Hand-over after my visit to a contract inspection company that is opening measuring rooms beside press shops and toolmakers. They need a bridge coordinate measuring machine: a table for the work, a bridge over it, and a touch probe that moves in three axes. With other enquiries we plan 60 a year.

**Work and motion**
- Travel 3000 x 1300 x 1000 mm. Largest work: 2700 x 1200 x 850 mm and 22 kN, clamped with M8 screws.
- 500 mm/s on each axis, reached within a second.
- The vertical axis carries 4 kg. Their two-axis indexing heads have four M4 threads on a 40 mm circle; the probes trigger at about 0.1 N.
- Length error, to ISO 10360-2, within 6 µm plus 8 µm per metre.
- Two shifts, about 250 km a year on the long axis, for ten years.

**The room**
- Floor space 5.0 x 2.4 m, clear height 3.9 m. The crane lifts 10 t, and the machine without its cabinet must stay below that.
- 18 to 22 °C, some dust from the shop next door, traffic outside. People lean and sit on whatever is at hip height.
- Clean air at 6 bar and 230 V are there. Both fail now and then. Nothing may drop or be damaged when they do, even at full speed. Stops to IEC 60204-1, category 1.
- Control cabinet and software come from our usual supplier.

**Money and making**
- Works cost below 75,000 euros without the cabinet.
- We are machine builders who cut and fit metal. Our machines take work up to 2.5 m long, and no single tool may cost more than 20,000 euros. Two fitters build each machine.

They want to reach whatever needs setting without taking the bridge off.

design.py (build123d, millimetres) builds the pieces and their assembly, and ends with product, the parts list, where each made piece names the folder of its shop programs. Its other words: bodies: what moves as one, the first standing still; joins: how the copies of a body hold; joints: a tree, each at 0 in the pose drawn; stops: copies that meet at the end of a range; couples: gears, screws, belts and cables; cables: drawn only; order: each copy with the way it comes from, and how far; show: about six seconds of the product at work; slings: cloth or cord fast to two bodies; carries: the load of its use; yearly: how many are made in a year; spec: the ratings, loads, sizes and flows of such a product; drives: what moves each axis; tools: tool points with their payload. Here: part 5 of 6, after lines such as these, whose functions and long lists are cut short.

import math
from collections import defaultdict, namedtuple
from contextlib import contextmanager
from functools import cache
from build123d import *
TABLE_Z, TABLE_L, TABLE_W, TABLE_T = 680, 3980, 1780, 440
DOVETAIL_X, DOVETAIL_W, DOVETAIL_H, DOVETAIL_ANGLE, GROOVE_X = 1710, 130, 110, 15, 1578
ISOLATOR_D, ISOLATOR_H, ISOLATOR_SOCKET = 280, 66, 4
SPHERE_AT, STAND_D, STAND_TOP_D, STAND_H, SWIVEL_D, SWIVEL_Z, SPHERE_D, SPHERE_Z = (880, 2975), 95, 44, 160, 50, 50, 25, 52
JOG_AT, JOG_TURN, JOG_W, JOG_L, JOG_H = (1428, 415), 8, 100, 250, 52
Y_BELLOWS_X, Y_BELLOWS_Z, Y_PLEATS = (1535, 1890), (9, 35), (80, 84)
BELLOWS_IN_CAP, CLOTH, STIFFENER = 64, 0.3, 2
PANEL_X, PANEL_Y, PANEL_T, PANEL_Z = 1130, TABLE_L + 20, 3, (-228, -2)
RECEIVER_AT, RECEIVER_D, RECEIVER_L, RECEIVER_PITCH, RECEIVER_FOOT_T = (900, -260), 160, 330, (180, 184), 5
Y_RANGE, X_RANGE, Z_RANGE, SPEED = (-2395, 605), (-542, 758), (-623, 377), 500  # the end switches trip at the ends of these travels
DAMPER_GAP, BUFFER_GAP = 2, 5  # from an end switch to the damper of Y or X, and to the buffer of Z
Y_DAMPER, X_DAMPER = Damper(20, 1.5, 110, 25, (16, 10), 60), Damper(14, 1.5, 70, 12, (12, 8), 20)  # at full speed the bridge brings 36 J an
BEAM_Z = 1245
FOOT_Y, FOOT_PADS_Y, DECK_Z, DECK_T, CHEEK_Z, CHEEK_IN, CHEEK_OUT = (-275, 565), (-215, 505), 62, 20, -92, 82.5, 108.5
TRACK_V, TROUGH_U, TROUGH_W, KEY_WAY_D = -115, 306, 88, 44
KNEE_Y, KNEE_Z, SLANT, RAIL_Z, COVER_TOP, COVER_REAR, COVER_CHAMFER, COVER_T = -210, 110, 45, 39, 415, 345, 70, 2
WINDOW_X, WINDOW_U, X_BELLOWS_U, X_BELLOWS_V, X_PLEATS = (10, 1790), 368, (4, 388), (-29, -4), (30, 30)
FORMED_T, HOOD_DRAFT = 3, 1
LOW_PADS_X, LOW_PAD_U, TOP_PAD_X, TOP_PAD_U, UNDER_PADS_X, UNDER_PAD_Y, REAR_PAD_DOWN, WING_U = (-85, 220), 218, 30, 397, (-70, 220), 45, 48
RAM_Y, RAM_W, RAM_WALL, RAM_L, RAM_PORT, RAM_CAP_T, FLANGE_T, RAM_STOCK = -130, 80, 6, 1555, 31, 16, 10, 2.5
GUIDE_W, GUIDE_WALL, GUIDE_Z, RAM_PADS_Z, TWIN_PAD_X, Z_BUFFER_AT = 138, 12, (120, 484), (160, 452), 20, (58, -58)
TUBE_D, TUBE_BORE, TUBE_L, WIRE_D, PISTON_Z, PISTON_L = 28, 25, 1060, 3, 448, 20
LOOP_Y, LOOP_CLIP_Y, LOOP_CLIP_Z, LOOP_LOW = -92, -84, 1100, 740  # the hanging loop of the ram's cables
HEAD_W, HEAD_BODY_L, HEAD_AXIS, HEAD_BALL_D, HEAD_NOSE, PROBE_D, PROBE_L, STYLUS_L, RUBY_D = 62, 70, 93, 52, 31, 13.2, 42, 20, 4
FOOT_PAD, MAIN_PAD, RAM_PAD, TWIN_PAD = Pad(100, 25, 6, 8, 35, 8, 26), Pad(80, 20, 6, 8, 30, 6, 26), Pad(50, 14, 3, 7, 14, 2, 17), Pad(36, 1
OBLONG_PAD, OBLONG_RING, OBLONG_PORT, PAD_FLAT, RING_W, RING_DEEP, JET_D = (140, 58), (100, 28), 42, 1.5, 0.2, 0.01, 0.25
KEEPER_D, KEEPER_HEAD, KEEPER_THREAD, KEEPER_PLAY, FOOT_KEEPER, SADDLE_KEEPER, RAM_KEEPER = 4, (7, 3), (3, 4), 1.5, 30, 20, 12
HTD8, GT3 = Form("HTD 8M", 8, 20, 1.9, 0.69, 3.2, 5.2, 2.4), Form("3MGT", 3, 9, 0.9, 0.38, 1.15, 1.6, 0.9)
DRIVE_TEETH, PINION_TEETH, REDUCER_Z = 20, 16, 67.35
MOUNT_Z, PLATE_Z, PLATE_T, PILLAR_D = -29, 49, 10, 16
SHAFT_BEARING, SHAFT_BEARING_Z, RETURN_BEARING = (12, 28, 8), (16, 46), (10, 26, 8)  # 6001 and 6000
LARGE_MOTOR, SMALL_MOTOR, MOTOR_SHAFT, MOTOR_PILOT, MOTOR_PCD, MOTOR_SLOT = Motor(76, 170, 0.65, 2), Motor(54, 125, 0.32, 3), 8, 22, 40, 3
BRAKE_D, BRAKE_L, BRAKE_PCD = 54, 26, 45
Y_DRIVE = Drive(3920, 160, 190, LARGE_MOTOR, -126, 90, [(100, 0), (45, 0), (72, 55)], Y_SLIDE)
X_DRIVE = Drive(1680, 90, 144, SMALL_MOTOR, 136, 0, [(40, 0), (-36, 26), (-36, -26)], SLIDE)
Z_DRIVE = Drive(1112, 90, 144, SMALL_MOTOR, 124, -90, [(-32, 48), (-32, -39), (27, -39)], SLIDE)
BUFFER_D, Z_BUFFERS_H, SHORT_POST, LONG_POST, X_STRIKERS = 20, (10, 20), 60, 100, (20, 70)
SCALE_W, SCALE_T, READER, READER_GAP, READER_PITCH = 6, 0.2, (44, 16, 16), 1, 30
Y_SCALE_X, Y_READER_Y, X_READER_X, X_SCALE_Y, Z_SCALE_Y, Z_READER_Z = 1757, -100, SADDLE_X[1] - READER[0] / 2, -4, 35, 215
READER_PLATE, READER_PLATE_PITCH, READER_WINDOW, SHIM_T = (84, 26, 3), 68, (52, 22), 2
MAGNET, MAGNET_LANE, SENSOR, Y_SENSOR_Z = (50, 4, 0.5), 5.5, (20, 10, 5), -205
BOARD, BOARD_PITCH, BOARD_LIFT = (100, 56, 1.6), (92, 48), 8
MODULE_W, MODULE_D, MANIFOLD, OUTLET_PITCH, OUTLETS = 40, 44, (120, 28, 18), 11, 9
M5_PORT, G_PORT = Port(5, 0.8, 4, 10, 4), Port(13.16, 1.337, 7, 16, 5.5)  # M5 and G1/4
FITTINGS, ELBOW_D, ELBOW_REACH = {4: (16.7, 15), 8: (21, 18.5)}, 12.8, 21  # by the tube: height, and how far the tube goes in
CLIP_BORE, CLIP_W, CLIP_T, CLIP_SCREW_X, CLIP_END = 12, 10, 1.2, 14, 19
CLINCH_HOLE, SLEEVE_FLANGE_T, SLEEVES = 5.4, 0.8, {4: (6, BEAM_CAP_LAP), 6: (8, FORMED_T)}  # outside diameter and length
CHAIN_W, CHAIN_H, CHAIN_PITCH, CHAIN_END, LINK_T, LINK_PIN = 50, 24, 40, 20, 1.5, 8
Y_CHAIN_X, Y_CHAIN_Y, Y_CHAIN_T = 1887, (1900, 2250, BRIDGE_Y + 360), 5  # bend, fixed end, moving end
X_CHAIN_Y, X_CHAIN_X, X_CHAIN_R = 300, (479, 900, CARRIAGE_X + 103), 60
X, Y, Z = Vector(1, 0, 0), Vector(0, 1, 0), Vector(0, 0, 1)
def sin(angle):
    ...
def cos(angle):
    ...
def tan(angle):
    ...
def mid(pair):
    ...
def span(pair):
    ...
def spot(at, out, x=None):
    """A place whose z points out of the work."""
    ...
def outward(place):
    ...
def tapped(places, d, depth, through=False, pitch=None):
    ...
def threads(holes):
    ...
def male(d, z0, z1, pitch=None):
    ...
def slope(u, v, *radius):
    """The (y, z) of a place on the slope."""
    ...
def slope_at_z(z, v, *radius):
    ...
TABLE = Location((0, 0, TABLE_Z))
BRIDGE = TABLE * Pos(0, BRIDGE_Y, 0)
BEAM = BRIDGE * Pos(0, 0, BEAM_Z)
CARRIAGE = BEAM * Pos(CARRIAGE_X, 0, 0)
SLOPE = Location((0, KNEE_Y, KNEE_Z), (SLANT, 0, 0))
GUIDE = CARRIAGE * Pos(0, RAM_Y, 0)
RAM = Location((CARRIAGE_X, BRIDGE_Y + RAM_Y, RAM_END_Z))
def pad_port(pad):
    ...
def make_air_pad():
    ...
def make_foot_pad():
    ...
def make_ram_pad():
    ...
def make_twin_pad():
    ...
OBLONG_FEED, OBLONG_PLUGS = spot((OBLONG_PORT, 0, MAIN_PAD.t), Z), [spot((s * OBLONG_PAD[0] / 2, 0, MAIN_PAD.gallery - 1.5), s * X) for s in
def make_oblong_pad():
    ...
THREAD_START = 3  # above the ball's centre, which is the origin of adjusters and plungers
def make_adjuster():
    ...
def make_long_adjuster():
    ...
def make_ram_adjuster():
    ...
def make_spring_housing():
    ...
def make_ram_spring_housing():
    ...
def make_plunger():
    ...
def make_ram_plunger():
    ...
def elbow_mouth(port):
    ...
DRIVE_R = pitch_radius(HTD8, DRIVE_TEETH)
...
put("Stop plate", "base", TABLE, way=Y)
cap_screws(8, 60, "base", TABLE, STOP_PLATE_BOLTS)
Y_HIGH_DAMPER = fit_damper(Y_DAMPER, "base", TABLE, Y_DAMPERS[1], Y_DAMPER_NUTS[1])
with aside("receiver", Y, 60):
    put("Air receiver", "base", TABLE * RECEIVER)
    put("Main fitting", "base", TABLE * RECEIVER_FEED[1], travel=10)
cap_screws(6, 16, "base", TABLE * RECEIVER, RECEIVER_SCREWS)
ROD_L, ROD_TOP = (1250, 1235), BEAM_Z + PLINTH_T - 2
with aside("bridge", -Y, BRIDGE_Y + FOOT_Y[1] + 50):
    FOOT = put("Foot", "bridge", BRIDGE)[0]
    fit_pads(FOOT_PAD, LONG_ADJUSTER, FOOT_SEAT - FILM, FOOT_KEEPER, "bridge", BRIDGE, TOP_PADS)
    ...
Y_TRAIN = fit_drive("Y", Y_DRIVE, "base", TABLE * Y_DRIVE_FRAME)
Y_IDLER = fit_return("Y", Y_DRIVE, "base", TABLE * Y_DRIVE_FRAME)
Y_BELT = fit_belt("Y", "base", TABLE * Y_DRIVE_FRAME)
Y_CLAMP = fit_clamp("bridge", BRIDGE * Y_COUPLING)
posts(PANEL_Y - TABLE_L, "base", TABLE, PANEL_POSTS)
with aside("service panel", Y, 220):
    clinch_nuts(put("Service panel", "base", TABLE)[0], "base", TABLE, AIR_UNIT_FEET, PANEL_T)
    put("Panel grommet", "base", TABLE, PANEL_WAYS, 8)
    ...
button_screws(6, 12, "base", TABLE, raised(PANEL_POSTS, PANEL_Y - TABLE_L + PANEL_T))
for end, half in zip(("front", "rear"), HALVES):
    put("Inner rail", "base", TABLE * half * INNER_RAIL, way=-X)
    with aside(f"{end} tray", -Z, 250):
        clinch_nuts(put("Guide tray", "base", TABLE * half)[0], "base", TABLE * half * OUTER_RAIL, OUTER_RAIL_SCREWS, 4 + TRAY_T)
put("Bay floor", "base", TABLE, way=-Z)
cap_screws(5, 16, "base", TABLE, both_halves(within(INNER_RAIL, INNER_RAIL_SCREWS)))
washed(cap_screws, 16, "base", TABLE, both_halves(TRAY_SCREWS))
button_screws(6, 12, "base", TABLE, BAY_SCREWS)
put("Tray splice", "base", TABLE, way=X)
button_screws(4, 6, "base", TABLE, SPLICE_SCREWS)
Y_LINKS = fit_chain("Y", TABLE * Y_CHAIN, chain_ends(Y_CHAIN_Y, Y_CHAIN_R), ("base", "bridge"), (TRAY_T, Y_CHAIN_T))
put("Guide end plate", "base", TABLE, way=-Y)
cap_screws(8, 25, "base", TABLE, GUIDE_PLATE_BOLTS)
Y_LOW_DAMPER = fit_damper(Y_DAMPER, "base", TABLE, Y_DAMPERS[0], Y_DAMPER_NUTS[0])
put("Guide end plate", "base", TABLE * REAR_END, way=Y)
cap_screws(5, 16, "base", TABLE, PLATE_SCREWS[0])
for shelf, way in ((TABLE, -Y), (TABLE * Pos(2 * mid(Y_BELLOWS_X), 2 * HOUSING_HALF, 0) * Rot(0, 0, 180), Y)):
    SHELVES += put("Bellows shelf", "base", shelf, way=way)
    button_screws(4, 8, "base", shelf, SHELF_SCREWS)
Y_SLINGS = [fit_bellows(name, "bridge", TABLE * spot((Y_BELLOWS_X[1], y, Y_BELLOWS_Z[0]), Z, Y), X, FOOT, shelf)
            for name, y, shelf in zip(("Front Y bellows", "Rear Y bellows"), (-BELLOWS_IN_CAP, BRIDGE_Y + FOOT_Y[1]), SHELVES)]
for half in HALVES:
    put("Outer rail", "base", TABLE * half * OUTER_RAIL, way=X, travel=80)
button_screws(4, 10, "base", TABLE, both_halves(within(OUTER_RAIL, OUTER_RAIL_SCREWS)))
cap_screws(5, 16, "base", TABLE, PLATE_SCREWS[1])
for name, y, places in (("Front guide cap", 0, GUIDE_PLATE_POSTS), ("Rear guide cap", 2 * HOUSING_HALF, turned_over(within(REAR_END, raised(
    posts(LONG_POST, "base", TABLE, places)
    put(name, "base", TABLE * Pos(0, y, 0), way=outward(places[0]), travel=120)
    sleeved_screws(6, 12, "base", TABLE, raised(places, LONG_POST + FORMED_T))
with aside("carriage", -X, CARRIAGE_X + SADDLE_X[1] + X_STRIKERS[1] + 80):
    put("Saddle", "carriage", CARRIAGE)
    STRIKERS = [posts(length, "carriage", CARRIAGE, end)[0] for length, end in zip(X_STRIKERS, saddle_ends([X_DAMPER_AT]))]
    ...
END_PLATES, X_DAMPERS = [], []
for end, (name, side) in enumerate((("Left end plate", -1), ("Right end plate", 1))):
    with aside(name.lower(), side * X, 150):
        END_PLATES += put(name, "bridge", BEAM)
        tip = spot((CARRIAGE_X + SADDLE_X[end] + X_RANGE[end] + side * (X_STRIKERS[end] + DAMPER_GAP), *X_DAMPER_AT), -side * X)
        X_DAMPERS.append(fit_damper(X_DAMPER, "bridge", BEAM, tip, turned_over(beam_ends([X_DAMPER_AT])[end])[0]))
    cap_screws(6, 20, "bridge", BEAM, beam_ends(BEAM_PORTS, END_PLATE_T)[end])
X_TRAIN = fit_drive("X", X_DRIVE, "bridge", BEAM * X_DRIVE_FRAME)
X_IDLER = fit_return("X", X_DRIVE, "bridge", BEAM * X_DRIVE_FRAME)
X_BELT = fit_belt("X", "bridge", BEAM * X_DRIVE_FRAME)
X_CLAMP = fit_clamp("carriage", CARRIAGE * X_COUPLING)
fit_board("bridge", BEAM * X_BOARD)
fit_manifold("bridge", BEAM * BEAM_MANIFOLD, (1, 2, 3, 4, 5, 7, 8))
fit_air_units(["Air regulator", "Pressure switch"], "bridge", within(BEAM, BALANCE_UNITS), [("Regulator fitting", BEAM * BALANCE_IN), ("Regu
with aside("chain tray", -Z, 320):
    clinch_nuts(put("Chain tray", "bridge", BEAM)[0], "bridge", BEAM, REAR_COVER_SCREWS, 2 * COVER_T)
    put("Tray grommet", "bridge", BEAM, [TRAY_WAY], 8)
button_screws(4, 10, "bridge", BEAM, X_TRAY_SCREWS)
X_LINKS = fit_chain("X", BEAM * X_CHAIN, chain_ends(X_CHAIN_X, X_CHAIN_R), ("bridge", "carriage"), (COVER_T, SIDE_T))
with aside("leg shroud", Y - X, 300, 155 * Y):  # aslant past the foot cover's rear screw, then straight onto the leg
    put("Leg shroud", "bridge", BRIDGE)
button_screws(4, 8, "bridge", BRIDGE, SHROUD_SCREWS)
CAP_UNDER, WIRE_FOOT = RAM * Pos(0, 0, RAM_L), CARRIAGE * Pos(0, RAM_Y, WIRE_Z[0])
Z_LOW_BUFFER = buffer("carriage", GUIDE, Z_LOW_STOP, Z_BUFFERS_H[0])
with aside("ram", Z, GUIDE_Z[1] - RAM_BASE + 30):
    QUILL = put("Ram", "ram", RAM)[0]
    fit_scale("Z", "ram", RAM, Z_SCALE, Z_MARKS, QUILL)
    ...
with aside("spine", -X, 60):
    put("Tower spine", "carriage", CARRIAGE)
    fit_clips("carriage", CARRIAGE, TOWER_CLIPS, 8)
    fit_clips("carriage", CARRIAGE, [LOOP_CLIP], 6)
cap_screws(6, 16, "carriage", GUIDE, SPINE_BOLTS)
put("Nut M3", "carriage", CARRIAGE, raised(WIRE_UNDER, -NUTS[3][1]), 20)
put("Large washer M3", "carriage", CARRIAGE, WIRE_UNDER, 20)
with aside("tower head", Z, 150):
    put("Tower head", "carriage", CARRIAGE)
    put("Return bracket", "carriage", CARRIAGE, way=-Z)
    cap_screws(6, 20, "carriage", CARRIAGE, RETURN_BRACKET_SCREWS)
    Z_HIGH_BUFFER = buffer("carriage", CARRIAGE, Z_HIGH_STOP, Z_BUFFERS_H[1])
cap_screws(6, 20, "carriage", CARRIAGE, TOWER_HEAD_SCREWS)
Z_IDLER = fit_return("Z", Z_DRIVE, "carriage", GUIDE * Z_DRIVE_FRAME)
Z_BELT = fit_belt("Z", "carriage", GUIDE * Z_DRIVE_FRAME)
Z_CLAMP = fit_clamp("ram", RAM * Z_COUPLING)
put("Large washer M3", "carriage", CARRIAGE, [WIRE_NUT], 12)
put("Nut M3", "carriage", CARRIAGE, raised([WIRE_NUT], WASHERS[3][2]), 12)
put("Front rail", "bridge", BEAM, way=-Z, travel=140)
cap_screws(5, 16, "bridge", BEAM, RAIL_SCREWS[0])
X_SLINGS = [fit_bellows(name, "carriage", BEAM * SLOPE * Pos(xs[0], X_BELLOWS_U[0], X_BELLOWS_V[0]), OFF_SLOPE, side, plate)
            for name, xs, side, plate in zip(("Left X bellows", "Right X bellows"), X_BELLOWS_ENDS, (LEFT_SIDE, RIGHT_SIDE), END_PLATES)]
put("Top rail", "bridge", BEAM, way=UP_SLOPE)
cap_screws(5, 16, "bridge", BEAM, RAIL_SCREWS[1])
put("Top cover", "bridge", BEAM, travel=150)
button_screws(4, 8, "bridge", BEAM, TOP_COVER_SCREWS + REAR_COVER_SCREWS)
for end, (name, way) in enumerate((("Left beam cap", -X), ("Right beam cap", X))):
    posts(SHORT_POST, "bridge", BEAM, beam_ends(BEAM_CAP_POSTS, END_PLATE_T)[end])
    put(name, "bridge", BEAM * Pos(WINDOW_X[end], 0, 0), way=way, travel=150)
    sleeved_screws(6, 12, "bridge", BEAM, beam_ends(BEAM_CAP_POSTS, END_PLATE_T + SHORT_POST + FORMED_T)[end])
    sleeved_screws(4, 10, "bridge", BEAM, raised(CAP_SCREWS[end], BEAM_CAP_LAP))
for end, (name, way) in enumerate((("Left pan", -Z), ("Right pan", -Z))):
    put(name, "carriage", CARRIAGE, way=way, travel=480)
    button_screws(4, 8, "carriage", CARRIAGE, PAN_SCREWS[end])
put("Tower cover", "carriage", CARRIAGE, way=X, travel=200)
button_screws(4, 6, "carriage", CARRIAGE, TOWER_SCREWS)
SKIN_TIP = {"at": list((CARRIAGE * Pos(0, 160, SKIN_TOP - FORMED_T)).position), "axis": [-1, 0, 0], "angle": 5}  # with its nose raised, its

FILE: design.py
with aside("carriage cover", X, 260, 300 * Z, turn=SKIN_TIP):
    SKIN = put("Carriage cover", "carriage", CARRIAGE * SLOPE)[0]
    join(put("Flanged insert", "carriage", CARRIAGE, HOOD_INSERTS, 6, -Z), SKIN, "press")  # melted in from below
button_screws(4, 8, "carriage", CARRIAGE, sum(SKIN_SCREW_PLACES, []))

with aside("hood", X, 200, 150 * Z):
    put("Hood", "carriage", CARRIAGE)
button_screws(4, 8, "carriage", CARRIAGE, HOOD_SCREWS)
put("Tapping screw", "carriage", CARRIAGE, [NOSE_SCREW], 15)

# Probe head, reference sphere and jog box
HEAD = RAM * Pos(0, 0, -FLANGE_T)
PIVOT = HEAD * Pos(0, 0, -HEAD_AXIS)
PROBE = PIVOT * spot((0, HEAD_NOSE, 0), Y)
with aside("probe head", -Z, 40):
    bring(copies("Probe head", "ram", [HEAD]) + copies("Head swivel", "swivel", [PIVOT]) + copies("Head knuckle", "knuckle", [PIVOT]), -Z, 20)
    put("Head flange", "ram", RAM)
    cap_screws(4, 12, "ram", RAM, HEAD_SCREWS)
cap_screws(5, 16, "ram", RAM, FLANGE_SCREWS, HEAD_AXIS + 30)
put("Touch probe", "knuckle", PROBE, travel=10)
put("Stylus", "knuckle", PROBE * Pos(0, 0, PROBE_L), travel=10)
STAND, STUD_L = TABLE * Pos(*SPHERE_AT), 30
for name, z in (("Sphere stand", 0), ("Sphere knob", STAND_H)):
    put("Stud M8", "base", STAND * Pos(0, 0, z + STUD_L / 2 - 1), travel=20)
    put(name, "base", STAND * Pos(0, 0, z), travel=20)
put("Reference sphere", "base", STAND * Pos(0, 0, STAND_H + SWIVEL_TOP), travel=20)
cap_screws(10, 12, "base", STAND * Pos(0, 0, STAND_H), [SWIVEL_SOCKET], 4)
JOG = TABLE * Pos(*JOG_AT) * Rot(0, 0, JOG_TURN)
JOG_PARTS = {"Jog box": Location(), "Jog stick": JOG_STICK, "Jog keys": JOG_KEYS, "Stop collar": JOG_STOP, "Stop button": JOG_STOP * Pos(0, 0, 10)}
join(bring([copies(name, "base", [JOG * place])[0] for name, place in JOG_PARTS.items()], Z, 60)[:1], STONE, "rests")

# ---------------------------------------------------------------- materials and bought parts
BAR, SECTION, SHEET, CASTING = "aluminium 6061-T6", "aluminium 6063-T6", "aluminium 5052-H32", "aluminium A356"
GREEN_GREY, DARK_GREY, CREAM = "#8a9494 paint", "#6c7176 paint", "#e6e2d0 paint"
MADE = [
    (BAR, "aluminium", ["Air pad", "Ram pad", "Twin pad", "Oblong pad"]),
    (BAR, "black paint", ["Lifting plug", "Sphere stand"]),
    (BAR, "aluminium", ["Y drive plate", "X drive plate", "Z drive plate", "Bearing cup", "Bearing spacer", "Pillar", "Tension slide", "Return pulley", "Belt clamp", "Clamp back", "Reader post", "Belt anchor", "Belt block",
                        "Return bracket", "Ram cap", "Short reader post", "Stop spacer", "Head flange"]),
    (BAR, GREEN_GREY, ["Shoe", "Tower head"]),
    (SECTION, GREEN_GREY, ["Left leg", "Right leg", "Tower spine", "Inner rail", "Outer rail"]),
    (SECTION, DARK_GREY, ["Beam", "Front rail", "Top rail"]),
    (SECTION, "aluminium", ["Ram", "Ram guide"]),
    (CASTING, "aluminium", ["Foot", "Saddle"]),
    (SHEET, GREEN_GREY, ["Leg shroud", "Tower cover", "Bay floor", "Service panel", "Hatch cover"]),
    (SHEET, DARK_GREY, ["Top cover", "Chain tray"]),
    (SHEET, "aluminium", ["Guide end plate", "Stop plate", "Chain plate", "Left end plate", "Right end plate", "Left side plate", "Right side plate", "Chain bracket", "Pulley rim", "Reader plate", "Bellows shelf"]),
    ("ABS", GREEN_GREY, ["Front guide cap", "Rear guide cap", "Foot cover"]),
    ("ABS", DARK_GREY, ["Left beam cap", "Right beam cap"]),
    ("ABS", CREAM, ["Carriage cover", "Hood"]),
    ("PA12", CREAM, ["Left pan", "Right pan"]),
    ("mild steel S235", DARK_GREY, ["Pedestal sole", "Pedestal post", "Pedestal crown"]),
    ("mild steel S235", GREEN_GREY, ["Guide tray", "Tray splice"]),
    ("steel C45", "blackened steel", ["Adjuster", "Long adjuster", "Ram adjuster", "Spring housing", "Ram spring housing", "Plunger", "Ram plunger", "Drive shaft", "Return axle"]),
    ("stainless steel 303", "stainless steel", ["Table insert", "Sphere knob"]),
    ("stainless steel 304", "stainless steel", ["Balance wire"]),
    ("stainless spring steel 301", "stainless steel", ["Coupling blade"]),
    ("brass C360", "brass", ["Cylinder head", "Piston", "Seal bush", "Bush ring"]),
    ("FR4", "green plastic", ["Axis board"]),
    (BAR, "aluminium", ["Foot pad", "Y tension slide"]),
]
PLANNED_THREADS = {"Pedestal crown": threads(CROWN_HOLES), "Beam": threads(BEAM_HOLES), "Foot": threads(FOOT_HOLES), "Shoe": threads(SHOE_HOLES), "Saddle": threads(SADDLE_HOLES), "Ram guide": threads(GUIDE_HOLES), "Ram cap": threads(RAM_CAP_HOLES), "Piston": threads(PISTON_HOLES),
                   "Cylinder head": male(GLAND_THREAD, GLAND_RELIEF, GLAND_TOP, GLAND_PITCH) + threads(GLAND_HOLES),
                   "Stop plate": threads(STOP_PLATE_HOLES), "Guide end plate": threads(GUIDE_PLATE_HOLES), "Left end plate": threads(end_plate_holes(False)), "Right end plate": threads(end_plate_holes(True)),
                   "Balance wire": male(WIRE_D, 0, WIRE_THREADS[0]) + male(WIRE_D, span(WIRE_Z) - WIRE_THREADS[1], span(WIRE_Z)),
                   **{name: male(size.d, THREAD_START, size.length - size.head, size.pitch) for size, name in [*ADJUSTER_NAMES.items(), *[(s.adjuster, names[2]) for s, names in SPRUNG_NAMES.items()]]}}


def unit(name, material, finish, grams, **words):
    return {"bought": name, "material": material, "finish": finish, "grams": grams, **words}


def belt(form, teeth, grams):
    return unit(f"endless timing belt {form.name}, {teeth * form.pitch} long, {form.width} wide, polyurethane with steel cords", "rubber", "black rubber", grams, flexible=True)


def pulley(wheel, grams, material=BAR, finish="aluminium"):
    return unit(f"timing pulley {wheel.form.name}, {wheel.teeth} teeth, {wheel.form.width} mm belt, flanged, bored to {wheel.bore}", material, finish, grams, threads=threads(wheel_holes(wheel)))


def pleats(width, grams):
    return unit(f"flat way-cover bellows {width} wide, coated fabric {CLOTH} thick with end stiffeners, closes to 1.8 a pleat", "fabric", "#1c1a1a plastic", grams, flexible=True)


def links(grams):
    return unit(f"cable chain {CHAIN_W} x {CHAIN_H}, least bend radius 48", "PA6", "black plastic", grams, flexible=True)


def scale_unit(travel):
    return unit(f"self-adhesive steel scale tape, 20 um pitch, with an optical reference mark, {span(travel) + 2 * READER[0]} long", "spring steel", "brass", round(span(travel) / 100))


def stand_off(d, length):
    flats, stud, deep = STAND_OFFS[d]
    return unit(f"hexagon stand-off M{d} x {length}, male-female, steel", "free-cutting steel 11SMnPb30", "zinc steel", round(0.006 * flats ** 2 * length, 1), threads=male(d, 0, -stud) + threads(tapped([spot((0, 0, length), Z)], d, deep)))


def air_unit(name, grams, ports=MODULE_PORTS):
    return unit(f"modular {name}, G1/4, 10 bar", "aluminium A380", "#b9bcc0 paint", grams, threads=threads(ports))


def damper_unit(damper, grams):
    return unit(f"self-compensating hydraulic shock absorber M{damper.d} x {damper.pitch}, stroke {damper.stroke}, {damper.joules} J", "steel C45", "blackened steel", grams, threads=male(damper.d, *damper_body(damper), damper.pitch))


def keeper_unit(length):
    d, thread = KEEPER_THREAD
    return unit(f"socket shoulder screw {KEEPER_D} x {length}, M{d}, with a locking patch", "stainless steel 303", "stainless steel", round(1 + 0.1 * length, 1), threads=male(d, -length, -length - thread))


def fitting(form, port, tube, grams):
    return unit(f"push-in pneumatic {form} {'M5' if port == M5_PORT else 'G1/4'}, {tube} mm tube, 10 bar", "brass C360", "nickel", grams, threads=male(port.d, 0, -port.length, port.pitch))


def rubber(name, grams, **words):
    return unit(name, "rubber", "black rubber", grams, **words)


Y_SERVO, SERVO = "DC servo motor with tachometer 48 V 200 W, 0.65 Nm, 1.3 Nm peak, 3000 rpm", "DC servo motor with tachometer 48 V 100 W, 0.32 Nm, 0.96 Nm peak, 3000 rpm"
BRAKE, WRIST, JOG_BOX = "permanent-magnet brake, shut without current, 24 V 10 W, 1 Nm", "indexing probe head with a servo motor for each of two axes, 360 degrees by 105 in steps of 7.5, 12 V", "jog box with joystick, keys and emergency stop, 24 V"
BOUGHT = {
    "Granite table": unit(f"granite surface plate {TABLE_L} x {TABLE_W} x {TABLE_T}, lapped to DIN 876, with guideway", "granite", "#5d605e paint", 8330000, threads=threads(TABLE_HOLES)),
    "Isolator": unit(f"rubber machine isolator {ISOLATOR_D} x {ISOLATOR_H} between steel plates, 80 kN", "mild steel S235", "black paint", 20000),
    "Levelling bolt": {"bought": "ISO4017 M24x140"}, "Left tie rod": {"bought": f"ROD M12x{ROD_L[0]}"}, "Right tie rod": {"bought": f"ROD M12x{ROD_L[1]}"},
    "Stud M8": {"bought": f"ROD M8x{STUD_L}"}, "Dowel": {"bought": f"ISO2338 {DOWEL_D}x{DOWEL_L}"},
    "Lock nut M20": {"bought": "ISO4035 M20x1.5"}, "Lock nut M12": {"bought": "ISO4035 M12x1"}, "Tapping screw": {"bought": "TAPPING 3.5x13"}, "Clinch nut": {"bought": "CLINCH M4"},
    "Large washer M3": unit("large washer ISO 7093 M3", "mild steel S235", "zinc steel", 0.4),
    "Lock nut M14": unit("thin hexagon nut M14 x 1.5", "mild steel S235", "zinc steel", 13, threads=threads(tapped([spot((0, 0, THIN_NUTS[14][1]), Z)], 14, THIN_NUTS[14][1], True, X_DAMPER.pitch))),
    "Shim": unit(f"laminated shim washer 4.3 x 12 x {SHIM_T}, peels by 0.05", "stainless steel 304", "stainless steel", 1.5),
    **{f"Keeper {KEEPER_D}x{length}": keeper_unit(length) for length in (FOOT_KEEPER, SADDLE_KEEPER, RAM_KEEPER)},
    f"Damper M{Y_DAMPER.d}": damper_unit(Y_DAMPER, 230), f"Damper M{X_DAMPER.d}": damper_unit(X_DAMPER, 70),
    **{f"Bearing {size} {ring} ring": {"bought": f"BEARING {size}"} for size in (6000, 6001) for ring in ("inner", "outer")},
    **{name: {"bought": f"{standard} {name.split()[-1]}"} for name in PLACES for kind, standard in
       (("Cap screw", "ISO4762"), ("Button screw", "ISO7380"), ("Set screw", "ISO4026"), ("Nut", "ISO4032"), ("Washer", "ISO7089")) if name.startswith(kind)},
    **{name: stand_off(*map(int, name.split("M")[-1].split("x"))) for name in PLACES if name.startswith("Stand-off")},
    "Key": unit("parallel key DIN6885 A 4 x 4 x 16, steel C45", "steel C45", "steel", 1.9),
    "Orifice": unit(f"flush orifice {JET_D} mm in a threaded insert M3, coated with thread-locking sealant", "brass C360", "brass", 0.2, threads=male(3, 0, -3.5)),
    "Air fitting": fitting("fitting", M5_PORT, 4, 7.7), "Main fitting": fitting("fitting", G_PORT, 8, 23), "Regulator fitting": fitting("fitting", G_PORT, 4, 21),
    "Air elbow": fitting("banjo elbow with hexagon socket", M5_PORT, 6, 9), "Regulator elbow": fitting("swivel elbow", G_PORT, 6, 17),
    **{f"Blanking plug {tube}": unit(f"blanking plug for {tube} mm push-in fittings", "PA6", "black plastic", tube / 8) for tube in (4, 8)},
    "Disc springs": unit("stack of 16 disc springs DIN 2093 A14, nested in pairs", "spring steel", "blackened steel", 11),
    "Saddle disc springs": unit("stack of 16 disc springs DIN 2093 A14, nested in pairs", "spring steel", "blackened steel", 11),
    "Ram disc springs": unit("stack of 16 disc springs DIN 2093 A8, nested in pairs", "spring steel", "blackened steel", 2),
    **{f"Buffer {BUFFER_D}x{height}": rubber(f"rubber buffer {BUFFER_D} x {height} with a stud M6 x 8", 6 + 0.4 * height, threads=male(6, 0, -8)) for height in Z_BUFFERS_H},
    "Panel grommet": rubber(f"rubber grommet for a hole of {PANEL_WAY_D} in a {PANEL_T} mm panel", 2, flexible=True),
    "Tray grommet": rubber(f"rubber grommet for a hole of {TRAY_WAY_D} in a {COVER_T} mm panel", 8, flexible=True),
    "Cable clip": unit(f"nylon P-clip {CLIP_BORE} mm, {CLIP_W} wide, M4, black", "PA6", "black plastic", 1, flexible=True),
    **{f"Sleeve M{d}": unit(f"flanged compression limiter M{d} x {length}, outside {outside}, steel", "mild steel S235", "blackened steel", 0.8) for d, (outside, length) in SLEEVES.items()},
    "Flanged insert": unit("flanged heat-set insert M4, knurled, 4 long", "brass C360", "brass", 0.8, threads=threads(tapped(ORIGIN, 4, FORMED_T + 1, True))),
    "Y motor": unit(Y_SERVO, "mild steel S235", "black paint", 2300, threads=threads(motor_holes(LARGE_MOTOR))), "Y motor rotor": unit(Y_SERVO, "steel C45", "steel", 900),
    "Motor": unit(SERVO, "mild steel S235", "black paint", 950, threads=threads(motor_holes(SMALL_MOTOR))), "Motor rotor": unit(SERVO, "steel C45", "steel", 350),
    "Brake": unit(BRAKE, "mild steel S235", "blackened steel", 290), "Brake disc": unit(BRAKE, "mild steel S235", "steel", 30),
    "Drive pulley": pulley(DRIVE_PULLEY, 140), "Pinion": pulley(PINION, 24, "steel C45", "blackened steel"), "Reducer wheel": pulley(SMALL_WHEEL, 210), "Y reducer wheel": pulley(LARGE_WHEEL, 630),
    **{f"{axis} belt": belt(HTD8, drive.span // 4 + DRIVE_TEETH, drive.span // 4) for axis, drive in zip("XYZ", (X_DRIVE, Y_DRIVE, Z_DRIVE))},
    "Reducer belt": belt(GT3, X_DRIVE.belt, 10), "Y reducer belt": belt(GT3, Y_DRIVE.belt, 13),
    "X scale": scale_unit(X_RANGE), "Y scale": scale_unit(Y_RANGE), "Z scale": scale_unit(Z_RANGE),
    "Read head": unit("optical read head 0.5 um, RS-422, with reference mark and two polarised end switches, 5 V 0.15 A", "zinc", "black paint", 40, threads=threads(READER_HOLES)),
    **{f"{pole} limit magnet": unit(f"self-adhesive limit magnet, {MAGNET[0]} long, {pole.lower()} pole out", "mild steel S235", "nickel", 0.8) for pole in POLES},
    "Temperature sensor": unit("Pt100 surface temperature sensor, four-wire", BAR, "aluminium", 3),
    "Shut-off valve": air_unit("shut-off valve", 210), "Water separator": air_unit("water separator", 240), "Fine filter": air_unit("fine filter 0.01 um", 270), "Air regulator": air_unit("precision regulator with gauge", 300),
    "Solenoid valve": air_unit("solenoid valve 24 V 3 W", 260), "Pressure switch": air_unit("pressure switch 24 V", 190),
    "Non-return valve": air_unit("non-return valve with branch", 180, MODULE_PORTS + BRANCH_HOLES),
    "Cylinder tube": unit(f"honed pneumatic cylinder tube {TUBE_BORE} H7 x {TUBE_D}, hard anodised, ends chamfered, {TUBE_L} long", BAR, "aluminium", 357),
    "Air receiver": unit("air receiver 5 litres with feet, G1/4, 16 bar", "stainless steel 304", "stainless steel", 3000, threads=threads(RECEIVER_HOLES)),
    "Manifold": unit("air manifold with 9 push-in outlets for 4 mm tube and push-in ends for 8 mm, 10 bar", BAR, "aluminium", 150),
    "Panel socket": unit("circular panel socket M23, keyed, screened by its shell, with a power insert of 9 poles, 20 A, or a signal insert of 19 poles, 8 A", "brass C360", "nickel", 60, threads=male(20, 0, -16, 1.5)),
    "Y cable chain": links(600), "X cable chain": links(320),
    "Chain end": unit(f"end bracket for cable chain {CHAIN_W} x {CHAIN_H}, with tie comb", "PA6", "black plastic", 8, threads=threads(CHAIN_END_HOLES)),
    "Front Y bellows": pleats(span(Y_BELLOWS_X), 1100), "Rear Y bellows": pleats(span(Y_BELLOWS_X), 1000), "Left X bellows": pleats(span(X_BELLOWS_U), 410), "Right X bellows": pleats(span(X_BELLOWS_U), 420),
    "Probe head": unit(WRIST, BAR, "black paint", 430, threads=threads(HEAD_HOLES)), "Head swivel": unit(WRIST, BAR, "black paint", 150), "Head knuckle": unit(WRIST, BAR, "black paint", 65, threads=threads(KNUCKLE_HOLES)),
    "Touch probe": unit("touch-trigger probe 13.2 mm, M8 mount, M2 stylus", "stainless steel 303", "stainless steel", 22, threads=male(8, 0, -5) + threads(PROBE_HOLES)),
    "Stylus": unit("stylus M2, ruby ball 4 mm, 20 long", "stainless steel 303", "stainless steel", 1, threads=male(2, 0, -2.5)),
    "Reference sphere": unit("reference sphere 25 mm on an M8 stem", "bearing steel 100Cr6", "chrome", 100, threads=male(8, 0, -12)),
    "Jog box": unit(JOG_BOX, "ABS", "black plastic", 900), "Jog stick": unit(JOG_BOX, "ABS", "black plastic", 60), "Jog keys": unit(JOG_BOX, "ABS", "#4a4e54 plastic", 15),
    "Stop collar": unit(JOG_BOX, "ABS", "#e0b818 plastic", 12), "Stop button": unit(JOG_BOX, "ABS", "#c8281e plastic", 20),
}
PIECES = {name: {"folder": name.lower().replace(" ", "_"), "material": material, "finish": finish} for material, finish, names in MADE for name in names} | BOUGHT
for name, planned in PLANNED_THREADS.items():
    PIECES[name]["threads"] = planned


# ---------------------------------------------------------------- axes
def hinge(name, on, moves, place, axis=None, **words):
    return {"name": name, "type": "hinge", "on": on, "moves": moves, "at": list(place.position), "axis": list(axis or outward(place)), **words}


Travel = namedtuple("Travel", "name on moves frame way travel drive train idler belt clamp gap stops")
AXES = [Travel("Y", "base", "bridge", BRIDGE * Pos(DOVETAIL_X, mid(FOOT_PADS_Y), 0), Y, Y_RANGE, Y_DRIVE, Y_TRAIN, Y_IDLER, Y_BELT, Y_CLAMP, DAMPER_GAP, [(FOOT, Y_LOW_DAMPER), (FOOT, Y_HIGH_DAMPER)]),
        Travel("X", "bridge", "carriage", CARRIAGE * SLOPE * Pos(TOP_PAD_X, TROUGH_U, TRACK_V), X, X_RANGE, X_DRIVE, X_TRAIN, X_IDLER, X_BELT, X_CLAMP, DAMPER_GAP, list(zip(STRIKERS, X_DAMPERS))),
        Travel("Z", "carriage", "ram", GUIDE * Pos(0, 0, mid(RAM_PADS_Z)), Z, Z_RANGE, Z_DRIVE, Z_TRAIN, Z_IDLER, Z_BELT, Z_CLAMP, BUFFER_GAP, [(RAM_CAP, Z_LOW_BUFFER), (RAM_CAP, Z_HIGH_BUFFER)])]
JOINTS, STOPS, COUPLES, DRIVES = [], [], [], []

for a in AXES:
    shaft, rotor, idler = (f"{a.name} {part}" for part in ("shaft", "rotor", "return"))
    force = round(a.drive.motor.torque * a.drive.wheel / PINION_TEETH / DRIVE_R * 1000 * 0.95)  # two belt stages lose 5 %
    ends = [a.travel[0] - a.gap, a.travel[1] + a.gap]  # the controller slows a slide before its end switch; dampers and buffers take its full speed
    JOINTS += [{"name": a.name, "type": "slide", "on": a.on, "moves": a.moves, "at": list(a.frame.position), "axis": list(a.way), "range": ends},
               hinge(shaft, a.on, shaft, a.train.frame), hinge(rotor, a.on, rotor, a.train.frame * motor_place(a.drive)), hinge(idler, a.on, idler, a.train.frame * return_place(a.drive))]
    STOPS += [{"joint": a.name, "at": end, "between": list(pair)} for end, pair in zip(ends, a.stops)]
    COUPLES += [{"follows": shaft, "drive": a.name, "ratio": -360 / DRIVE_TEETH / HTD8.pitch, "between": [a.clamp, a.train.pulley], "belt": a.belt},
                {"follows": idler, "drive": shaft, "ratio": 1, "between": [a.idler, a.train.pulley], "belt": a.belt},
                {"follows": rotor, "drive": shaft, "between": [a.train.pinion, a.train.wheel], "belt": a.train.reducer_belt}]
    # Z's weight hangs on the balance cylinder, at 2.1 bar bare and 3 with the payload; its motor is left 50 N at most, and its brake holds 220 N against 140 of weight. The drive is listed alone
    DRIVES.append({"joint": a.name, "by": [a.train.motor, a.train.rotor], "rated": force, "peak": a.drive.motor.overload * force, "speed": SPEED, "brake": a.name == "Z"})
JOINTS += [hinge("B", "ram", "swivel", PIVOT, Z, range=[-180, 180]), hinge("A", "swivel", "knuckle", PIVOT, X, range=[-90, 15])]
DRIVES += [{"joint": joint, "by": by, "rated": 0.45, "peak": 0.45, "speed": 30, "brake": True} for joint, by in (("B", ["Probe head-1", "Head swivel-1"]), ("A", ["Head swivel-1", "Head knuckle-1"]))]

CABLES = []
POWER, TRUNK, SIGNAL = (5, "#303030 rubber"), (6, "#808080 rubber"), (4, "#808080 rubber")
HOSE, BALANCE_HOSE, MAIN = ((d, "#2a62c8 plastic") for d in (4, 6, 8))


def on(body, frame, *points):
    return [(body, (frame * Pos(p)).position) for p in points]


def port(body, place, lead=18, inside=0):
    """A cable's end at a plug or fitting, and its first corner."""
    return on(body, place, (0, 0, -inside), (0, 0, lead))


def run(kind, *parts, bend=3.2):
    """A cable along corners, each rounded to so many diameters."""
    (d, finish), corners = kind, sum(parts, [])
    legs = [b - a for (_, a), (_, b) in zip(corners, corners[1:])]
    turns = [0] + [tan(a.get_angle(b) / 2) for a, b in zip(legs, legs[1:])] + [0]
    stations = [(*corners[0], legs[0])]
    for k, (body, corner) in enumerate(corners[1:-1], 1):
        if turns[k] > 1e-3:
            back = turns[k] * min(bend * d, *[0.98 * legs[i].length / (turns[i] + turns[i + 1]) for i in (k - 1, k)])
            stations += [(body, corner - legs[k - 1].normalized() * back, legs[k - 1]), (body, corner + legs[k].normalized() * back, legs[k])]
    stations.append((*corners[-1], legs[-1]))
    CABLES.append({"d": d, "finish": finish, "through": [[body, [round(c, 2) for c in at], [round(c, 4) for c in way.normalized()]] for body, at, way in stations]})


def plug(body, board, name, lead=20):
    return port(body, board * Pos(*BOARD_PLUGS[name], BOARD_LIFT + BOARD[2]), lead, -1)


def socket(name, lead, across=0):
    return port("base", TABLE * SOCKETS[SOCKET_NAMES.index(name)] * spot((0, across, -16), -Z), lead)


def to_floor(name, lead, across=0):
    """From a socket down to the floor of the bay."""
    corners = socket(name, lead, across)
    return corners + on("base", TABLE, (*tuple(corners[-1][1])[:2], -220))


def outlet(body, manifold, k, lead):
    return port(body, manifold * MANIFOLD_OUTLETS[k], lead, 6)


def feed(body, frame, place, pad=MAIN_PAD, lead=15):
    return port(body, frame * place * pad_port(pad) * Pos(0, 0, 16.7), lead, 10)[::-1]


def motor_plug(body, frame, drive):
    return port(body, frame * motor_place(drive) * Pos(0, 0, PLATE_Z) * Rot(0, 0, drive.clock) * motor_socket(drive.motor), 22)[::-1]


def unit_plug(body, place, height):
    return port(body, place * spot((-6, MODULE_W / 2 + height, MODULE_D / 2), -X), 16)


def through_chain(fixed, frame, places, radius, lane):
    lower = chain_ends(places, radius)[0].position.X
    bend = [(-radius * 1.03 * sin(a), lane, -radius * 1.03 * cos(a)) for a in range(15, 180, 30)]
    return on(fixed, frame, (lower + 60, lane, -radius), *bend)


def to_y_chain(k):
    """From behind the table, under the Y drive and through the chain; k is the lane."""
    return (on("base", TABLE, (1820 + k, 4110 + k, -220), (1820 + k, 3850, -220), (Y_CHAIN_X + k, 3600, -216)) + through_chain("base", TABLE * Y_CHAIN, Y_CHAIN_Y, Y_CHAIN_R, -k)
            + on("bridge", BRIDGE, (Y_CHAIN_X + k, 422 + k, CHEEK_Z - Y_CHAIN_T - CHAIN_H / 2)))


def up_leg(k):
    return on("bridge", BRIDGE, (1625 + k, 296, 92), (1625, 296 + k, BEAM_Z - 160))


def to_beam(k):
    return to_y_chain(k) + on("bridge", BRIDGE, (1828, 422 + k, CHEEK_Z - Y_CHAIN_T - CHAIN_H / 2), (1828, 422 + k, 92), (1625 + k, 422 - k, 92)) + up_leg(k)


def down_slope(x):
    return on("carriage", CARRIAGE, (x, 278, 365), (x, *slope_at_z(365, -55)), (x, *slope(165, -55)))


def to_carriage_inside(k):
    return (on("bridge", BEAM, (1500, X_CHAIN_Y + k, 14)) + through_chain("bridge", BEAM * X_CHAIN, X_CHAIN_X, X_CHAIN_R, k)
            + on("carriage", CARRIAGE, (142, X_CHAIN_Y + k, COVER_T + CHAIN_H / 2 + 2 * X_CHAIN_R)) + down_slope(178 + k))


def over_tray(k):
    return on("bridge", BEAM, (1625, 296 + k, 40)) + to_carriage_inside(k)


def in_clip(clip, offset):
    return (clip * Pos(0, 0, CLIP_BORE / 2 + CLIP_T)).position + Vector(offset)


def up_tower(k, offset):
    """Behind the ram, up the spine through its clips, round the front rib and in a hanging loop of radius 60 to the clip on the ram's cap; offset is the cable's place in the clips."""
    x, y, _ = in_clip(TOWER_CLIPS[0], offset) - Y * RAM_Y
    start, end = in_clip(LOOP_CLIP, offset) - Y * RAM_Y, in_clip(CAP_CLIP, (-offset[0], offset[1]))
    radius, over = (end.X - start.X) / 2, 1290 + k
    loop = [(start.X + radius * (1 - 1.03 * cos(a)), start.Y + (end.Y - start.Y) * a / 180, LOOP_LOW + 60 - 1.03 * radius * sin(a)) for a in range(15, 180, 30)]
    return (on("carriage", GUIDE, (150, 60, 100 + k), (-74.5, 60, 100 + k), (-74.5, k - 25, 100 + k), (-74.5, k - 25, 290), (k - 84, -25, 400), (k - 84, -25, 490), (x, y, 570), (x, y, 1200),
               (-62, -22, over), (-62, -72, over), (start.X, start.Y, 1200), (start.X, start.Y, LOOP_LOW + 100), *loop) + on("ram", RAM, (end.X, end.Y, RAM_L - 40)))


def over_cap(offset, height):
    x, y, _ = in_clip(CAP_CLIP, (-offset[0], offset[1]))
    return on("ram", RAM, (x, y, RAM_TOP + height))


Y_BOARD_AT, X_BOARD_AT, Z_BOARD_AT = TABLE * Y_BOARD, BEAM * X_BOARD, CARRIAGE * Z_BOARD
RAM_TOP, SENSOR_PLACE, HEAD_PLACE, HOSE_PLACE = RAM_L + RAM_CAP_T, (-4, 1.6), (0.8, 2.8), (0, -2.9)
for kind, name, sockets, lanes, lead, across in ((POWER, "power", ["power"] * 3, (7.5, 13.5), 76, 6), (TRUNK, "trunk", "YXZ", (-7.5, -13.5), 62, 0)):
    run(kind, socket(sockets[0], 30), plug("base", Y_BOARD_AT, name, 33)[::-1])
    run(kind, to_floor(sockets[1], lead, across), to_beam(lanes[0]), on("bridge", BEAM, (1625, 296 + lanes[0], X_BOARD.position.Z - BOARD_PLUGS["motor"][1])), plug("bridge", X_BOARD_AT, name, 29.4 + lanes[0] + 4)[::-1])
    run(kind, to_floor(sockets[2], lead + 8, -across), to_beam(lanes[1]), over_tray(lanes[1]), plug("carriage", Z_BOARD_AT, name, 66 - 13 * lanes[1] / 13.5)[::-1])
for body, board in (("base", Y_BOARD_AT), ("bridge", X_BOARD_AT), ("carriage", Z_BOARD_AT)):  # the trunk's scale pairs branch to a plug of their own
    run(SIGNAL, plug(body, board, "scale", 25), plug(body, board * Pos(-6, 0, 0), "trunk", 25)[::-1])
for body, board, frame, drive, way in (("base", Y_BOARD_AT, TABLE * Y_DRIVE_FRAME, Y_DRIVE, []),
                                       ("bridge", X_BOARD_AT, BEAM * X_DRIVE_FRAME, X_DRIVE, on("bridge", BEAM, (1545, 326, 104), (1720, 326, 104), (1720, 326, 250), (1891, 285, 250))),
                                       ("carriage", Z_BOARD_AT, GUIDE * Z_DRIVE_FRAME, Z_DRIVE, on("carriage", CARRIAGE, (215, -95, 205)))):
    run(POWER, plug(body, board, "motor", 33), way, motor_plug(body, frame, drive))
BRAKE_LEAD = GUIDE * Z_DRIVE_FRAME * motor_place(Z_DRIVE) * Rot(0, 0, 180 - Z_DRIVE.angle) * spot((BRAKE_D / 2, 0, PLATE_Z - Z_DRIVE.motor.length - BRAKE_L / 2), X)
run(SIGNAL, plug("carriage", Z_BOARD_AT * Pos(5, 0, 0), "motor", 40), on("carriage", CARRIAGE, (150, -120, 190)), port("carriage", BRAKE_LEAD, 45)[::-1])
READER_LEAD = spot((-READER[0] / 2, 0, READER[2] / 2), -X)
run(SIGNAL, plug("base", Y_BOARD_AT, "reader", 45), on("base", TABLE, (1555, 4090, -220)), to_y_chain(-19.5), on("bridge", BRIDGE, (1783, 402, -102), (1783, 402, 22), (1752, 300, 22)), port("bridge", BRIDGE * Y_READER * READER_LEAD, 50)[::-1])
run(SIGNAL, plug("bridge", X_BOARD_AT, "reader", 50), on("bridge", BEAM, (1569, 319.5, 14)), to_carriage_inside(19.5), on("carriage", CARRIAGE, (120, -75, 86), (120, X_SCALE_Y, 86)), port("carriage", CARRIAGE * X_READER * READER_LEAD)[:1])
run(SIGNAL, plug("carriage", Z_BOARD_AT, "reader", 60), on("carriage", GUIDE, (150, 50, 88), (-49, 50, 88)), port("carriage", GUIDE * Z_READER * Rot(0, 0, 180) * READER_LEAD, 40)[::-1])
SENSOR_LEAD, THIN = spot((SENSOR[0] / 2, 0, SENSOR[2] / 2), X), (3, SIGNAL[1])
run(THIN, plug("base", Y_BOARD_AT, "sensors", 50), on("base", TABLE, (1560, 4040, -222), (1786, 4040, -222), (1786, Y_SENSOR.position.Y + 90, -222)), port("base", TABLE * Y_SENSOR * SENSOR_LEAD, 34)[::-1])
run(THIN, plug("bridge", X_BOARD_AT, "sensors", 25), on("bridge", BEAM, (1640, 285, 100)), port("bridge", BEAM * X_SENSOR * SENSOR_LEAD, 12)[::-1])
run(THIN, plug("carriage", Z_BOARD_AT, "sensors", 60), up_tower(-6, SENSOR_PLACE), over_cap(SENSOR_PLACE, 6), port("ram", RAM * Z_SENSOR * SENSOR_LEAD, 20)[::-1])
for place, height, lead in ((AIR_PLACES[4], 42, 23), (AIR_PLACES[5], 32, 30)):
    run(THIN, unit_plug("base", TABLE * place, height)[:1], on("base", TABLE, (1510 + lead, PANEL_WAYS[0].position.Y, height - 65)), plug("base", Y_BOARD_AT * Pos(height - 37, 0, 0), "sensors", lead)[::-1])
run(THIN, port("bridge", BEAM * BALANCE_UNITS[1] * spot((6, MODULE_W / 2 + 32, MODULE_D / 2), X), 22), on("bridge", BEAM, (1672, 300, 190), (1672, 300, 106), (1560, 294, 106)),
    plug("bridge", X_BOARD_AT * Pos(4, 0, 0), "sensors", 27)[::-1])
run(POWER, socket("jog", 22), socket("head", 22, 5)[::-1])
run(POWER, to_floor("head", 42, -3), to_beam(19.5), over_tray(7.5), up_tower(6, HEAD_PLACE), over_cap(HEAD_PLACE, 15), on("ram", RAM, CAP_WAY.position + 15 * Z, (*tuple(CAP_WAY.position)[:2], 200), (0, 0, 60), (0, 0, -4)))
run((7, "#e0641e rubber"), port("base", JOG * JOG_LEAD * Pos(0, 0, 45), 40), on("base", TABLE, (1470, 120, 5), (1487, -35, 22), (1490, -125, -120), (1510, -125, 4 - TABLE_Z), (1620, 300, 4 - TABLE_Z), (1620, 3900, 4 - TABLE_Z), (1410, 4138, 4 - TABLE_Z)),
    port("base", TABLE * SOCKETS[-1] * Pos(0, 0, 24), 60, 12)[::-1], bend=20)

# Air: the main runs from the service panel through the four manifolds and takes 110 litres a minute. If supply or mains fail, the pressure switch trips at once,
# and the receiver behind the non-return valve floats the pads for 5 s; the slides stop in 1.
FOOT_AIR, BEAM_AIR, CARRIAGE_AIR, GUIDE_AIR = BRIDGE * FOOT_MANIFOLD, BEAM * BEAM_MANIFOLD, CARRIAGE * CARRIAGE_MANIFOLD, GUIDE * GUIDE_MANIFOLD
run(MAIN, port("base", TABLE * MAIN_OUT * Pos(0, 0, FITTINGS[8][0]), 149, 16), on("base", TABLE, (1610, 4110, -220)), to_y_chain(0), on("bridge", BRIDGE, (1828, 422, CHEEK_Z - Y_CHAIN_T - CHAIN_H / 2), (1828, 422, 86)), port("bridge", FOOT_AIR * MANIFOLD_ENDS[1], 8, 8)[::-1])
run(MAIN, port("base", TABLE * RECEIVER_FEED[0] * Pos(0, 0, FITTINGS[8][0]), RECEIVER_FEED[0].position.Z - FITTINGS[8][0] - RECEIVER_AT[1], 16), port("base", TABLE * RECEIVER_FEED[1] * Pos(0, 0, FITTINGS[8][0]), 60, 16)[::-1])
run(MAIN, port("bridge", FOOT_AIR * MANIFOLD_ENDS[0], 30, 8), up_leg(0), on("bridge", BEAM, (1625, 296, 44)), port("bridge", BEAM_AIR * MANIFOLD_ENDS[0], 26, 8)[::-1])
run(MAIN, port("bridge", BEAM_AIR * MANIFOLD_ENDS[1], 30, 8), on("bridge", BEAM, (1823, 328, 220), (1790, 328, 60), (1700, 328, 60)), to_carriage_inside(0), on("carriage", CARRIAGE, (178, -150, 100), (178, -150, -5)),
    port("carriage", CARRIAGE_AIR * MANIFOLD_ENDS[1], 27, 8)[::-1])
run(MAIN, port("carriage", CARRIAGE_AIR * MANIFOLD_ENDS[0], 30, 8), on("carriage", CARRIAGE, (130, -160, 140)), port("carriage", GUIDE_AIR * MANIFOLD_ENDS[0], 55, 8)[::-1])
run(HOSE, outlet("bridge", BEAM_AIR, 6, 11), port("bridge", BEAM * BALANCE_IN * Pos(0, 0, FITTINGS[4][0]), 8, 10)[::-1])
run(BALANCE_HOSE, port("bridge", BEAM * BALANCE_OUT * elbow_mouth(G_PORT), 30, 14), on("bridge", BEAM, (1665, 292, 30)), to_carriage_inside(-7.5), up_tower(0, HOSE_PLACE), over_cap(HOSE_PLACE, 9),
    port("ram", CAP_UNDER * GLAND_PORT * elbow_mouth(M5_PORT), 22.5, 14)[::-1])
run(HOSE, outlet("bridge", BEAM_AIR, 0, 37), on("bridge", BEAM, (1775, 170, 86), (*tuple(LEFT_WAY.position)[:2], 70)), port("bridge", BRIDGE * LEFT_PAD * OBLONG_FEED * Pos(0, 0, 16.7), 1, 10)[:1])
for k, place, way in ((1, INNER_PADS[1], [(-73, 385, 22), (-73, 400, -25)]), (2, INNER_PADS[0], [(-73, 320, 22), (-73, 280, -54)]), (3, TOP_PADS[0], []),
                      (5, TOP_PADS[1], []), (6, OUTER_PADS[0], [(73, 320, 22), (73, 280, -54)]), (7, OUTER_PADS[1], [(73, 385, 22), (73, 400, -25)])):
    run(HOSE, outlet("bridge", FOOT_AIR, k, 26), on("bridge", BRIDGE * Pos(DOVETAIL_X, 0, 0), ((k - 4) * OUTLET_PITCH, FOOT_WAY[1], 22), *way), feed("bridge", BRIDGE, place, FOOT_PAD if place in TOP_PADS else MAIN_PAD, 25))
for k, place, way in ((0, REAR_PAD, [(205, -100, 135), *[(205, *slope(165, -50)), (150, *slope(330, -50)), (150, *slope_at_z(360, -50)), (150, 270, 360)]]), (1, FRONT_PADS[2], [(210, -100, 128), (200, *slope(165, -47)), (130, *slope(TOP_PAD_U - 20, -55))]),
                      (2, FRONT_PADS[1], [(150, -100, 150), (123, *slope(LOW_PAD_U, -40))]), (3, FRONT_PADS[0], [(140, -100, 145), (117, *slope(LOW_PAD_U, -40))]),
                      (4, UNDER_PADS[1], [(120, -110, 83)]), (5, UNDER_PADS[0], [(116, -110, 87)])):
    mouth = (place * pad_port(MAIN_PAD) * Pos(0, 0, 16.7)).position.X
    run(HOSE, outlet("carriage", CARRIAGE_AIR, k, 17), on("carriage", CARRIAGE, *way), feed("carriage", CARRIAGE, place, lead=abs(way[-1][0] - mouth)))
ROUND_FRONT, ROUND_REAR = [(48, -48), (-48, -48)], [(48, 48)]
for k, (place, pad, way) in enumerate(((RAM_SPRUNG_PADS[0], RAM_PAD, []), (RAM_SPRUNG_PADS[2], RAM_PAD, ROUND_FRONT[:1]), (RAM_FIXED_PADS[0], RAM_PAD, ROUND_FRONT), (RAM_TWIN_PADS[1], TWIN_PAD, ROUND_REAR),
                                       (RAM_TWIN_PADS[0], TWIN_PAD, ROUND_REAR), (RAM_FIXED_PADS[1], RAM_PAD, ROUND_FRONT), (RAM_FIXED_PADS[2], RAM_PAD, ROUND_REAR), (RAM_SPRUNG_PADS[3], RAM_PAD, ROUND_FRONT[:1]), (RAM_SPRUNG_PADS[1], RAM_PAD, []))):
    level = (GUIDE_MANIFOLD * MANIFOLD_OUTLETS[k]).position.Z
    mouth = (place * pad_port(pad) * Pos(0, 0, 16.7)).position.Z
    run(HOSE, outlet("carriage", GUIDE_AIR, k, 34), on("carriage", GUIDE, *[(x, y, level) for x, y in ([(48, 0)] + way if way else [])]), feed("carriage", GUIDE, place, pad, abs(level - mouth)))

AIR_WAYS = [(TABLE * MAIN_IN * Pos(0, 0, FITTINGS[8][0] - 3), TABLE * MAIN_OUT * Pos(0, 0, FITTINGS[8][0] - 3), 6),
            (CAP_UNDER * GLAND_PORT * elbow_mouth(M5_PORT) * Pos(0, 0, -3), CAP_UNDER * GLAND_PORT * Pos(0, 0, GLAND_LOW - GLAND_TOP + 2), 2)]  # through the service unit, and into the balance cylinder


def placed(name, piece):
    return [place * piece for place in PLACES[name]]


if __name__ == "__main__":
    assembly = Compound(children=[
        *placed("Air pad", make_air_pad()),  # Air pad
        *placed("Foot pad", make_foot_pad()),  # Foot pad
        *placed("Ram pad", make_ram_pad()),  # Ram pad
        *placed("Twin pad", make_twin_pad()),  # Twin pad
        *placed("Oblong pad", make_oblong_pad()),  # Oblong pad
        *placed("Lifting plug", make_lifting_plug()),  # Lifting plug
        *placed("Sphere stand", make_sphere_stand()),  # Sphere stand
        *placed("Head flange", make_head_flange()),  # Head flange
        *placed("Y drive plate", make_y_drive_plate()),  # Y drive plate
        *placed("X drive plate", make_x_drive_plate()),  # X drive plate
        *placed("Z drive plate", make_z_drive_plate()),  # Z drive plate
        *placed("Bearing cup", make_bearing_cup()),  # Bearing cup
        *placed("Bearing spacer", make_bearing_spacer()),  # Bearing spacer
        *placed("Pillar", make_pillar()),  # Pillar
        *placed("Tension slide", make_tension_slide()),  # Tension slide

        *placed("Y tension slide", make_y_tension_slide()),  # Y tension slide
        *placed("Return pulley", make_return_pulley()),  # Return pulley
        *placed("Belt clamp", make_belt_clamp()),  # Belt clamp
        *placed("Clamp back", make_clamp_back()),  # Clamp back
        *placed("Reader post", make_reader_post()),  # Reader post
        *placed("Belt anchor", make_belt_anchor()),  # Belt anchor
        *placed("Belt block", make_belt_block()),  # Belt block
        *placed("Return bracket", make_return_bracket()),  # Return bracket
        *placed("Ram cap", make_ram_cap()),  # Ram cap
        *placed("Piston", make_piston()),  # Piston
        *placed("Cylinder tube", make_cylinder_tube()),  # Cylinder tube
        *placed("Shoe", make_shoe()),  # Shoe
        *placed("Tower head", make_tower_head()),  # Tower head
        *placed("Left leg", make_left_leg()),  # Left leg
        *placed("Right leg", make_right_leg()),  # Right leg
        *placed("Tower spine", make_tower_spine()),  # Tower spine
        *placed("Inner rail", make_inner_rail()),  # Inner rail
        *placed("Outer rail", make_outer_rail()),  # Outer rail
        *placed("Beam", make_beam()),  # Beam
        *placed("Front rail", make_front_rail()),  # Front rail
        *placed("Top rail", make_top_rail()),  # Top rail
        *placed("Ram", make_ram()),  # Ram
        *placed("Ram guide", make_ram_guide()),  # Ram guide
        *placed("Foot", make_foot()),  # Foot
        *placed("Saddle", make_saddle()),  # Saddle
        *placed("Leg shroud", make_leg_shroud()),  # Leg shroud
        *placed("Tower cover", make_tower_cover()),  # Tower cover
        *placed("Guide tray", make_guide_tray()),  # Guide tray
        *placed("Bay floor", make_bay_floor()),  # Bay floor
        *placed("Service panel", make_service_panel()),  # Service panel
        *placed("Top cover", make_top_cover()),  # Top cover
        *placed("Chain tray", make_chain_tray()),  # Chain tray
        *placed("Guide end plate", make_guide_end_plate()),  # Guide end plate
        *placed("Stop plate", make_stop_plate()),  # Stop plate
        *placed("Chain plate", make_chain_plate()),  # Chain plate
        *placed("Left end plate", make_left_end_plate()),  # Left end plate
        *placed("Right end plate", make_right_end_plate()),  # Right end plate
        *placed("Left side plate", make_left_side_plate()),  # Left side plate
        *placed("Right side plate", make_right_side_plate()),  # Right side plate
        *placed("Chain bracket", make_chain_bracket()),  # Chain bracket
        *placed("Pulley rim", make_pulley_rim()),  # Pulley rim
        *placed("Front guide cap", make_front_guide_cap()),  # Front guide cap
        *placed("Rear guide cap", make_rear_guide_cap()),  # Rear guide cap
        *placed("Foot cover", make_foot_cover()),  # Foot cover
        *placed("Left beam cap", make_left_beam_cap()),  # Left beam cap
        *placed("Right beam cap", make_right_beam_cap()),  # Right beam cap
        *placed("Carriage cover", make_carriage_cover()),  # Carriage cover
        *placed("Hood", make_hood()),  # Hood
        *placed("Left pan", make_left_pan()),  # Left pan
        *placed("Right pan", make_right_pan()),  # Right pan
        *placed("Pedestal sole", make_pedestal_sole()),  # Pedestal sole
        *placed("Pedestal post", make_pedestal_post()),  # Pedestal post
        *placed("Pedestal crown", make_pedestal_crown()),  # Pedestal crown
        *placed("Adjuster", make_adjuster()),  # Adjuster
        *placed("Long adjuster", make_long_adjuster()),  # Long adjuster
        *placed("Ram adjuster", make_ram_adjuster()),  # Ram adjuster
        *placed("Spring housing", make_spring_housing()),  # Spring housing
        *placed("Ram spring housing", make_ram_spring_housing()),  # Ram spring housing
        *placed("Plunger", make_plunger()),  # Plunger
        *placed("Ram plunger", make_ram_plunger()),  # Ram plunger
        *placed("Drive shaft", make_drive_shaft()),  # Drive shaft
        *placed("Return axle", make_return_axle()),  # Return axle
        *placed("Table insert", make_table_insert()),  # Table insert
        *placed("Sphere knob", make_sphere_knob()),  # Sphere knob
        *placed("Balance wire", make_balance_wire()),  # Balance wire
        *placed("Coupling blade", make_coupling_blade()),  # Coupling blade
        *placed("Cylinder head", make_cylinder_head()),  # Cylinder head
        *placed("Short reader post", make_short_reader_post()),  # Short reader post
        *placed("Stop spacer", make_stop_spacer()),  # Stop spacer
        *placed("Hatch cover", make_hatch_cover()),  # Hatch cover
        *placed("Reader plate", make_reader_plate()),  # Reader plate
        *placed("Bellows shelf", make_bellows_shelf()),  # Bellows shelf
        *placed("Tray splice", make_tray_splice()),  # Tray splice
        *placed("Seal bush", make_seal_bush()),  # Seal bush
        *placed("Bush ring", make_bush_ring()),  # Bush ring
        *placed("Axis board", make_axis_board()),  # Axis board
        *placed("Granite table", make_granite_table()),  # Granite table
        *placed("Isolator", make_isolator()),  # Isolator
        *placed("Levelling bolt", make_bolt(24, 140)),  # Levelling bolt
        *placed("Left tie rod", make_stud(12, ROD_L[0])),  # Left tie rod
        *placed("Right tie rod", make_stud(12, ROD_L[1])),  # Right tie rod
        *placed("Stud M8", make_stud(8, STUD_L)),  # Stud M8
        *placed("Dowel", make_dowel()),  # Dowel
        *placed("Lock nut M20", make_nut(20, THIN_NUTS)),  # Lock nut M20
        *placed("Lock nut M12", make_nut(12, THIN_NUTS)),  # Lock nut M12
        *placed("Lock nut M14", make_nut(14, THIN_NUTS)),  # Lock nut M14
        *placed("Tapping screw", make_tapping_screw()),  # Tapping screw
        *placed("Clinch nut", make_clinch_nut()),  # Clinch nut
        *placed("Bearing 6000 inner ring", make_inner_ring(RETURN_BEARING)),  # Bearing 6000 inner ring
        *placed("Bearing 6000 outer ring", make_outer_ring(RETURN_BEARING)),  # Bearing 6000 outer ring
        *placed("Bearing 6001 inner ring", make_inner_ring(SHAFT_BEARING)),  # Bearing 6001 inner ring
        *placed("Bearing 6001 outer ring", make_outer_ring(SHAFT_BEARING)),  # Bearing 6001 outer ring
        *placed("Nut M24", make_nut(24)),  # Nut M24
        *placed("Cap screw M4x16", make_cap_screw(4, 16)),  # Cap screw M4x16
        *placed("Cap screw M3x10", make_cap_screw(3, 10)),  # Cap screw M3x10
        *placed("Cap screw M8x25", make_cap_screw(8, 25)),  # Cap screw M8x25
        *placed("Set screw M5x5", make_set_screw(5, 5)),  # Set screw M5x5
        *placed("Cap screw M3x55", make_cap_screw(3, 55)),  # Cap screw M3x55
        *placed("Cap screw M4x35", make_cap_screw(4, 35)),  # Cap screw M4x35
        *placed("Cap screw M5x16", make_cap_screw(5, 16)),  # Cap screw M5x16
        *placed("Cap screw M4x25", make_cap_screw(4, 25)),  # Cap screw M4x25
        *placed("Button screw M6x12", make_button_screw(6, 12)),  # Button screw M6x12
        *placed("Set screw M8x8", make_set_screw(8, 8)),  # Set screw M8x8
        *placed("Washer M12", make_washer(12)),  # Washer M12
        *placed("Nut M12", make_nut(12)),  # Nut M12
        *placed("Cap screw M5x14", make_cap_screw(5, 14)),  # Cap screw M5x14
        *placed("Set screw M5x8", make_set_screw(5, 8)),  # Set screw M5x8
        *placed("Button screw M4x16", make_button_screw(4, 16)),  # Button screw M4x16
        *placed("Cap screw M6x90", make_cap_screw(6, 90)),  # Cap screw M6x90
        *placed("Set screw M4x6", make_set_screw(4, 6)),  # Set screw M4x6
        *placed("Button screw M3x6", make_button_screw(3, 6)),  # Button screw M3x6
        *placed("Washer M6", make_washer(6)),  # Washer M6
        *placed("Cap screw M6x35", make_cap_screw(6, 35)),  # Cap screw M6x35
        *placed("Set screw M6x12", make_set_screw(6, 12)),  # Set screw M6x12
        *placed("Set screw M6x25", make_set_screw(6, 25)),  # Set screw M6x25
        *placed("Button screw M6x25", make_button_screw(6, 25)),  # Button screw M6x25
        *placed("Cap screw M4x50", make_cap_screw(4, 50)),  # Cap screw M4x50
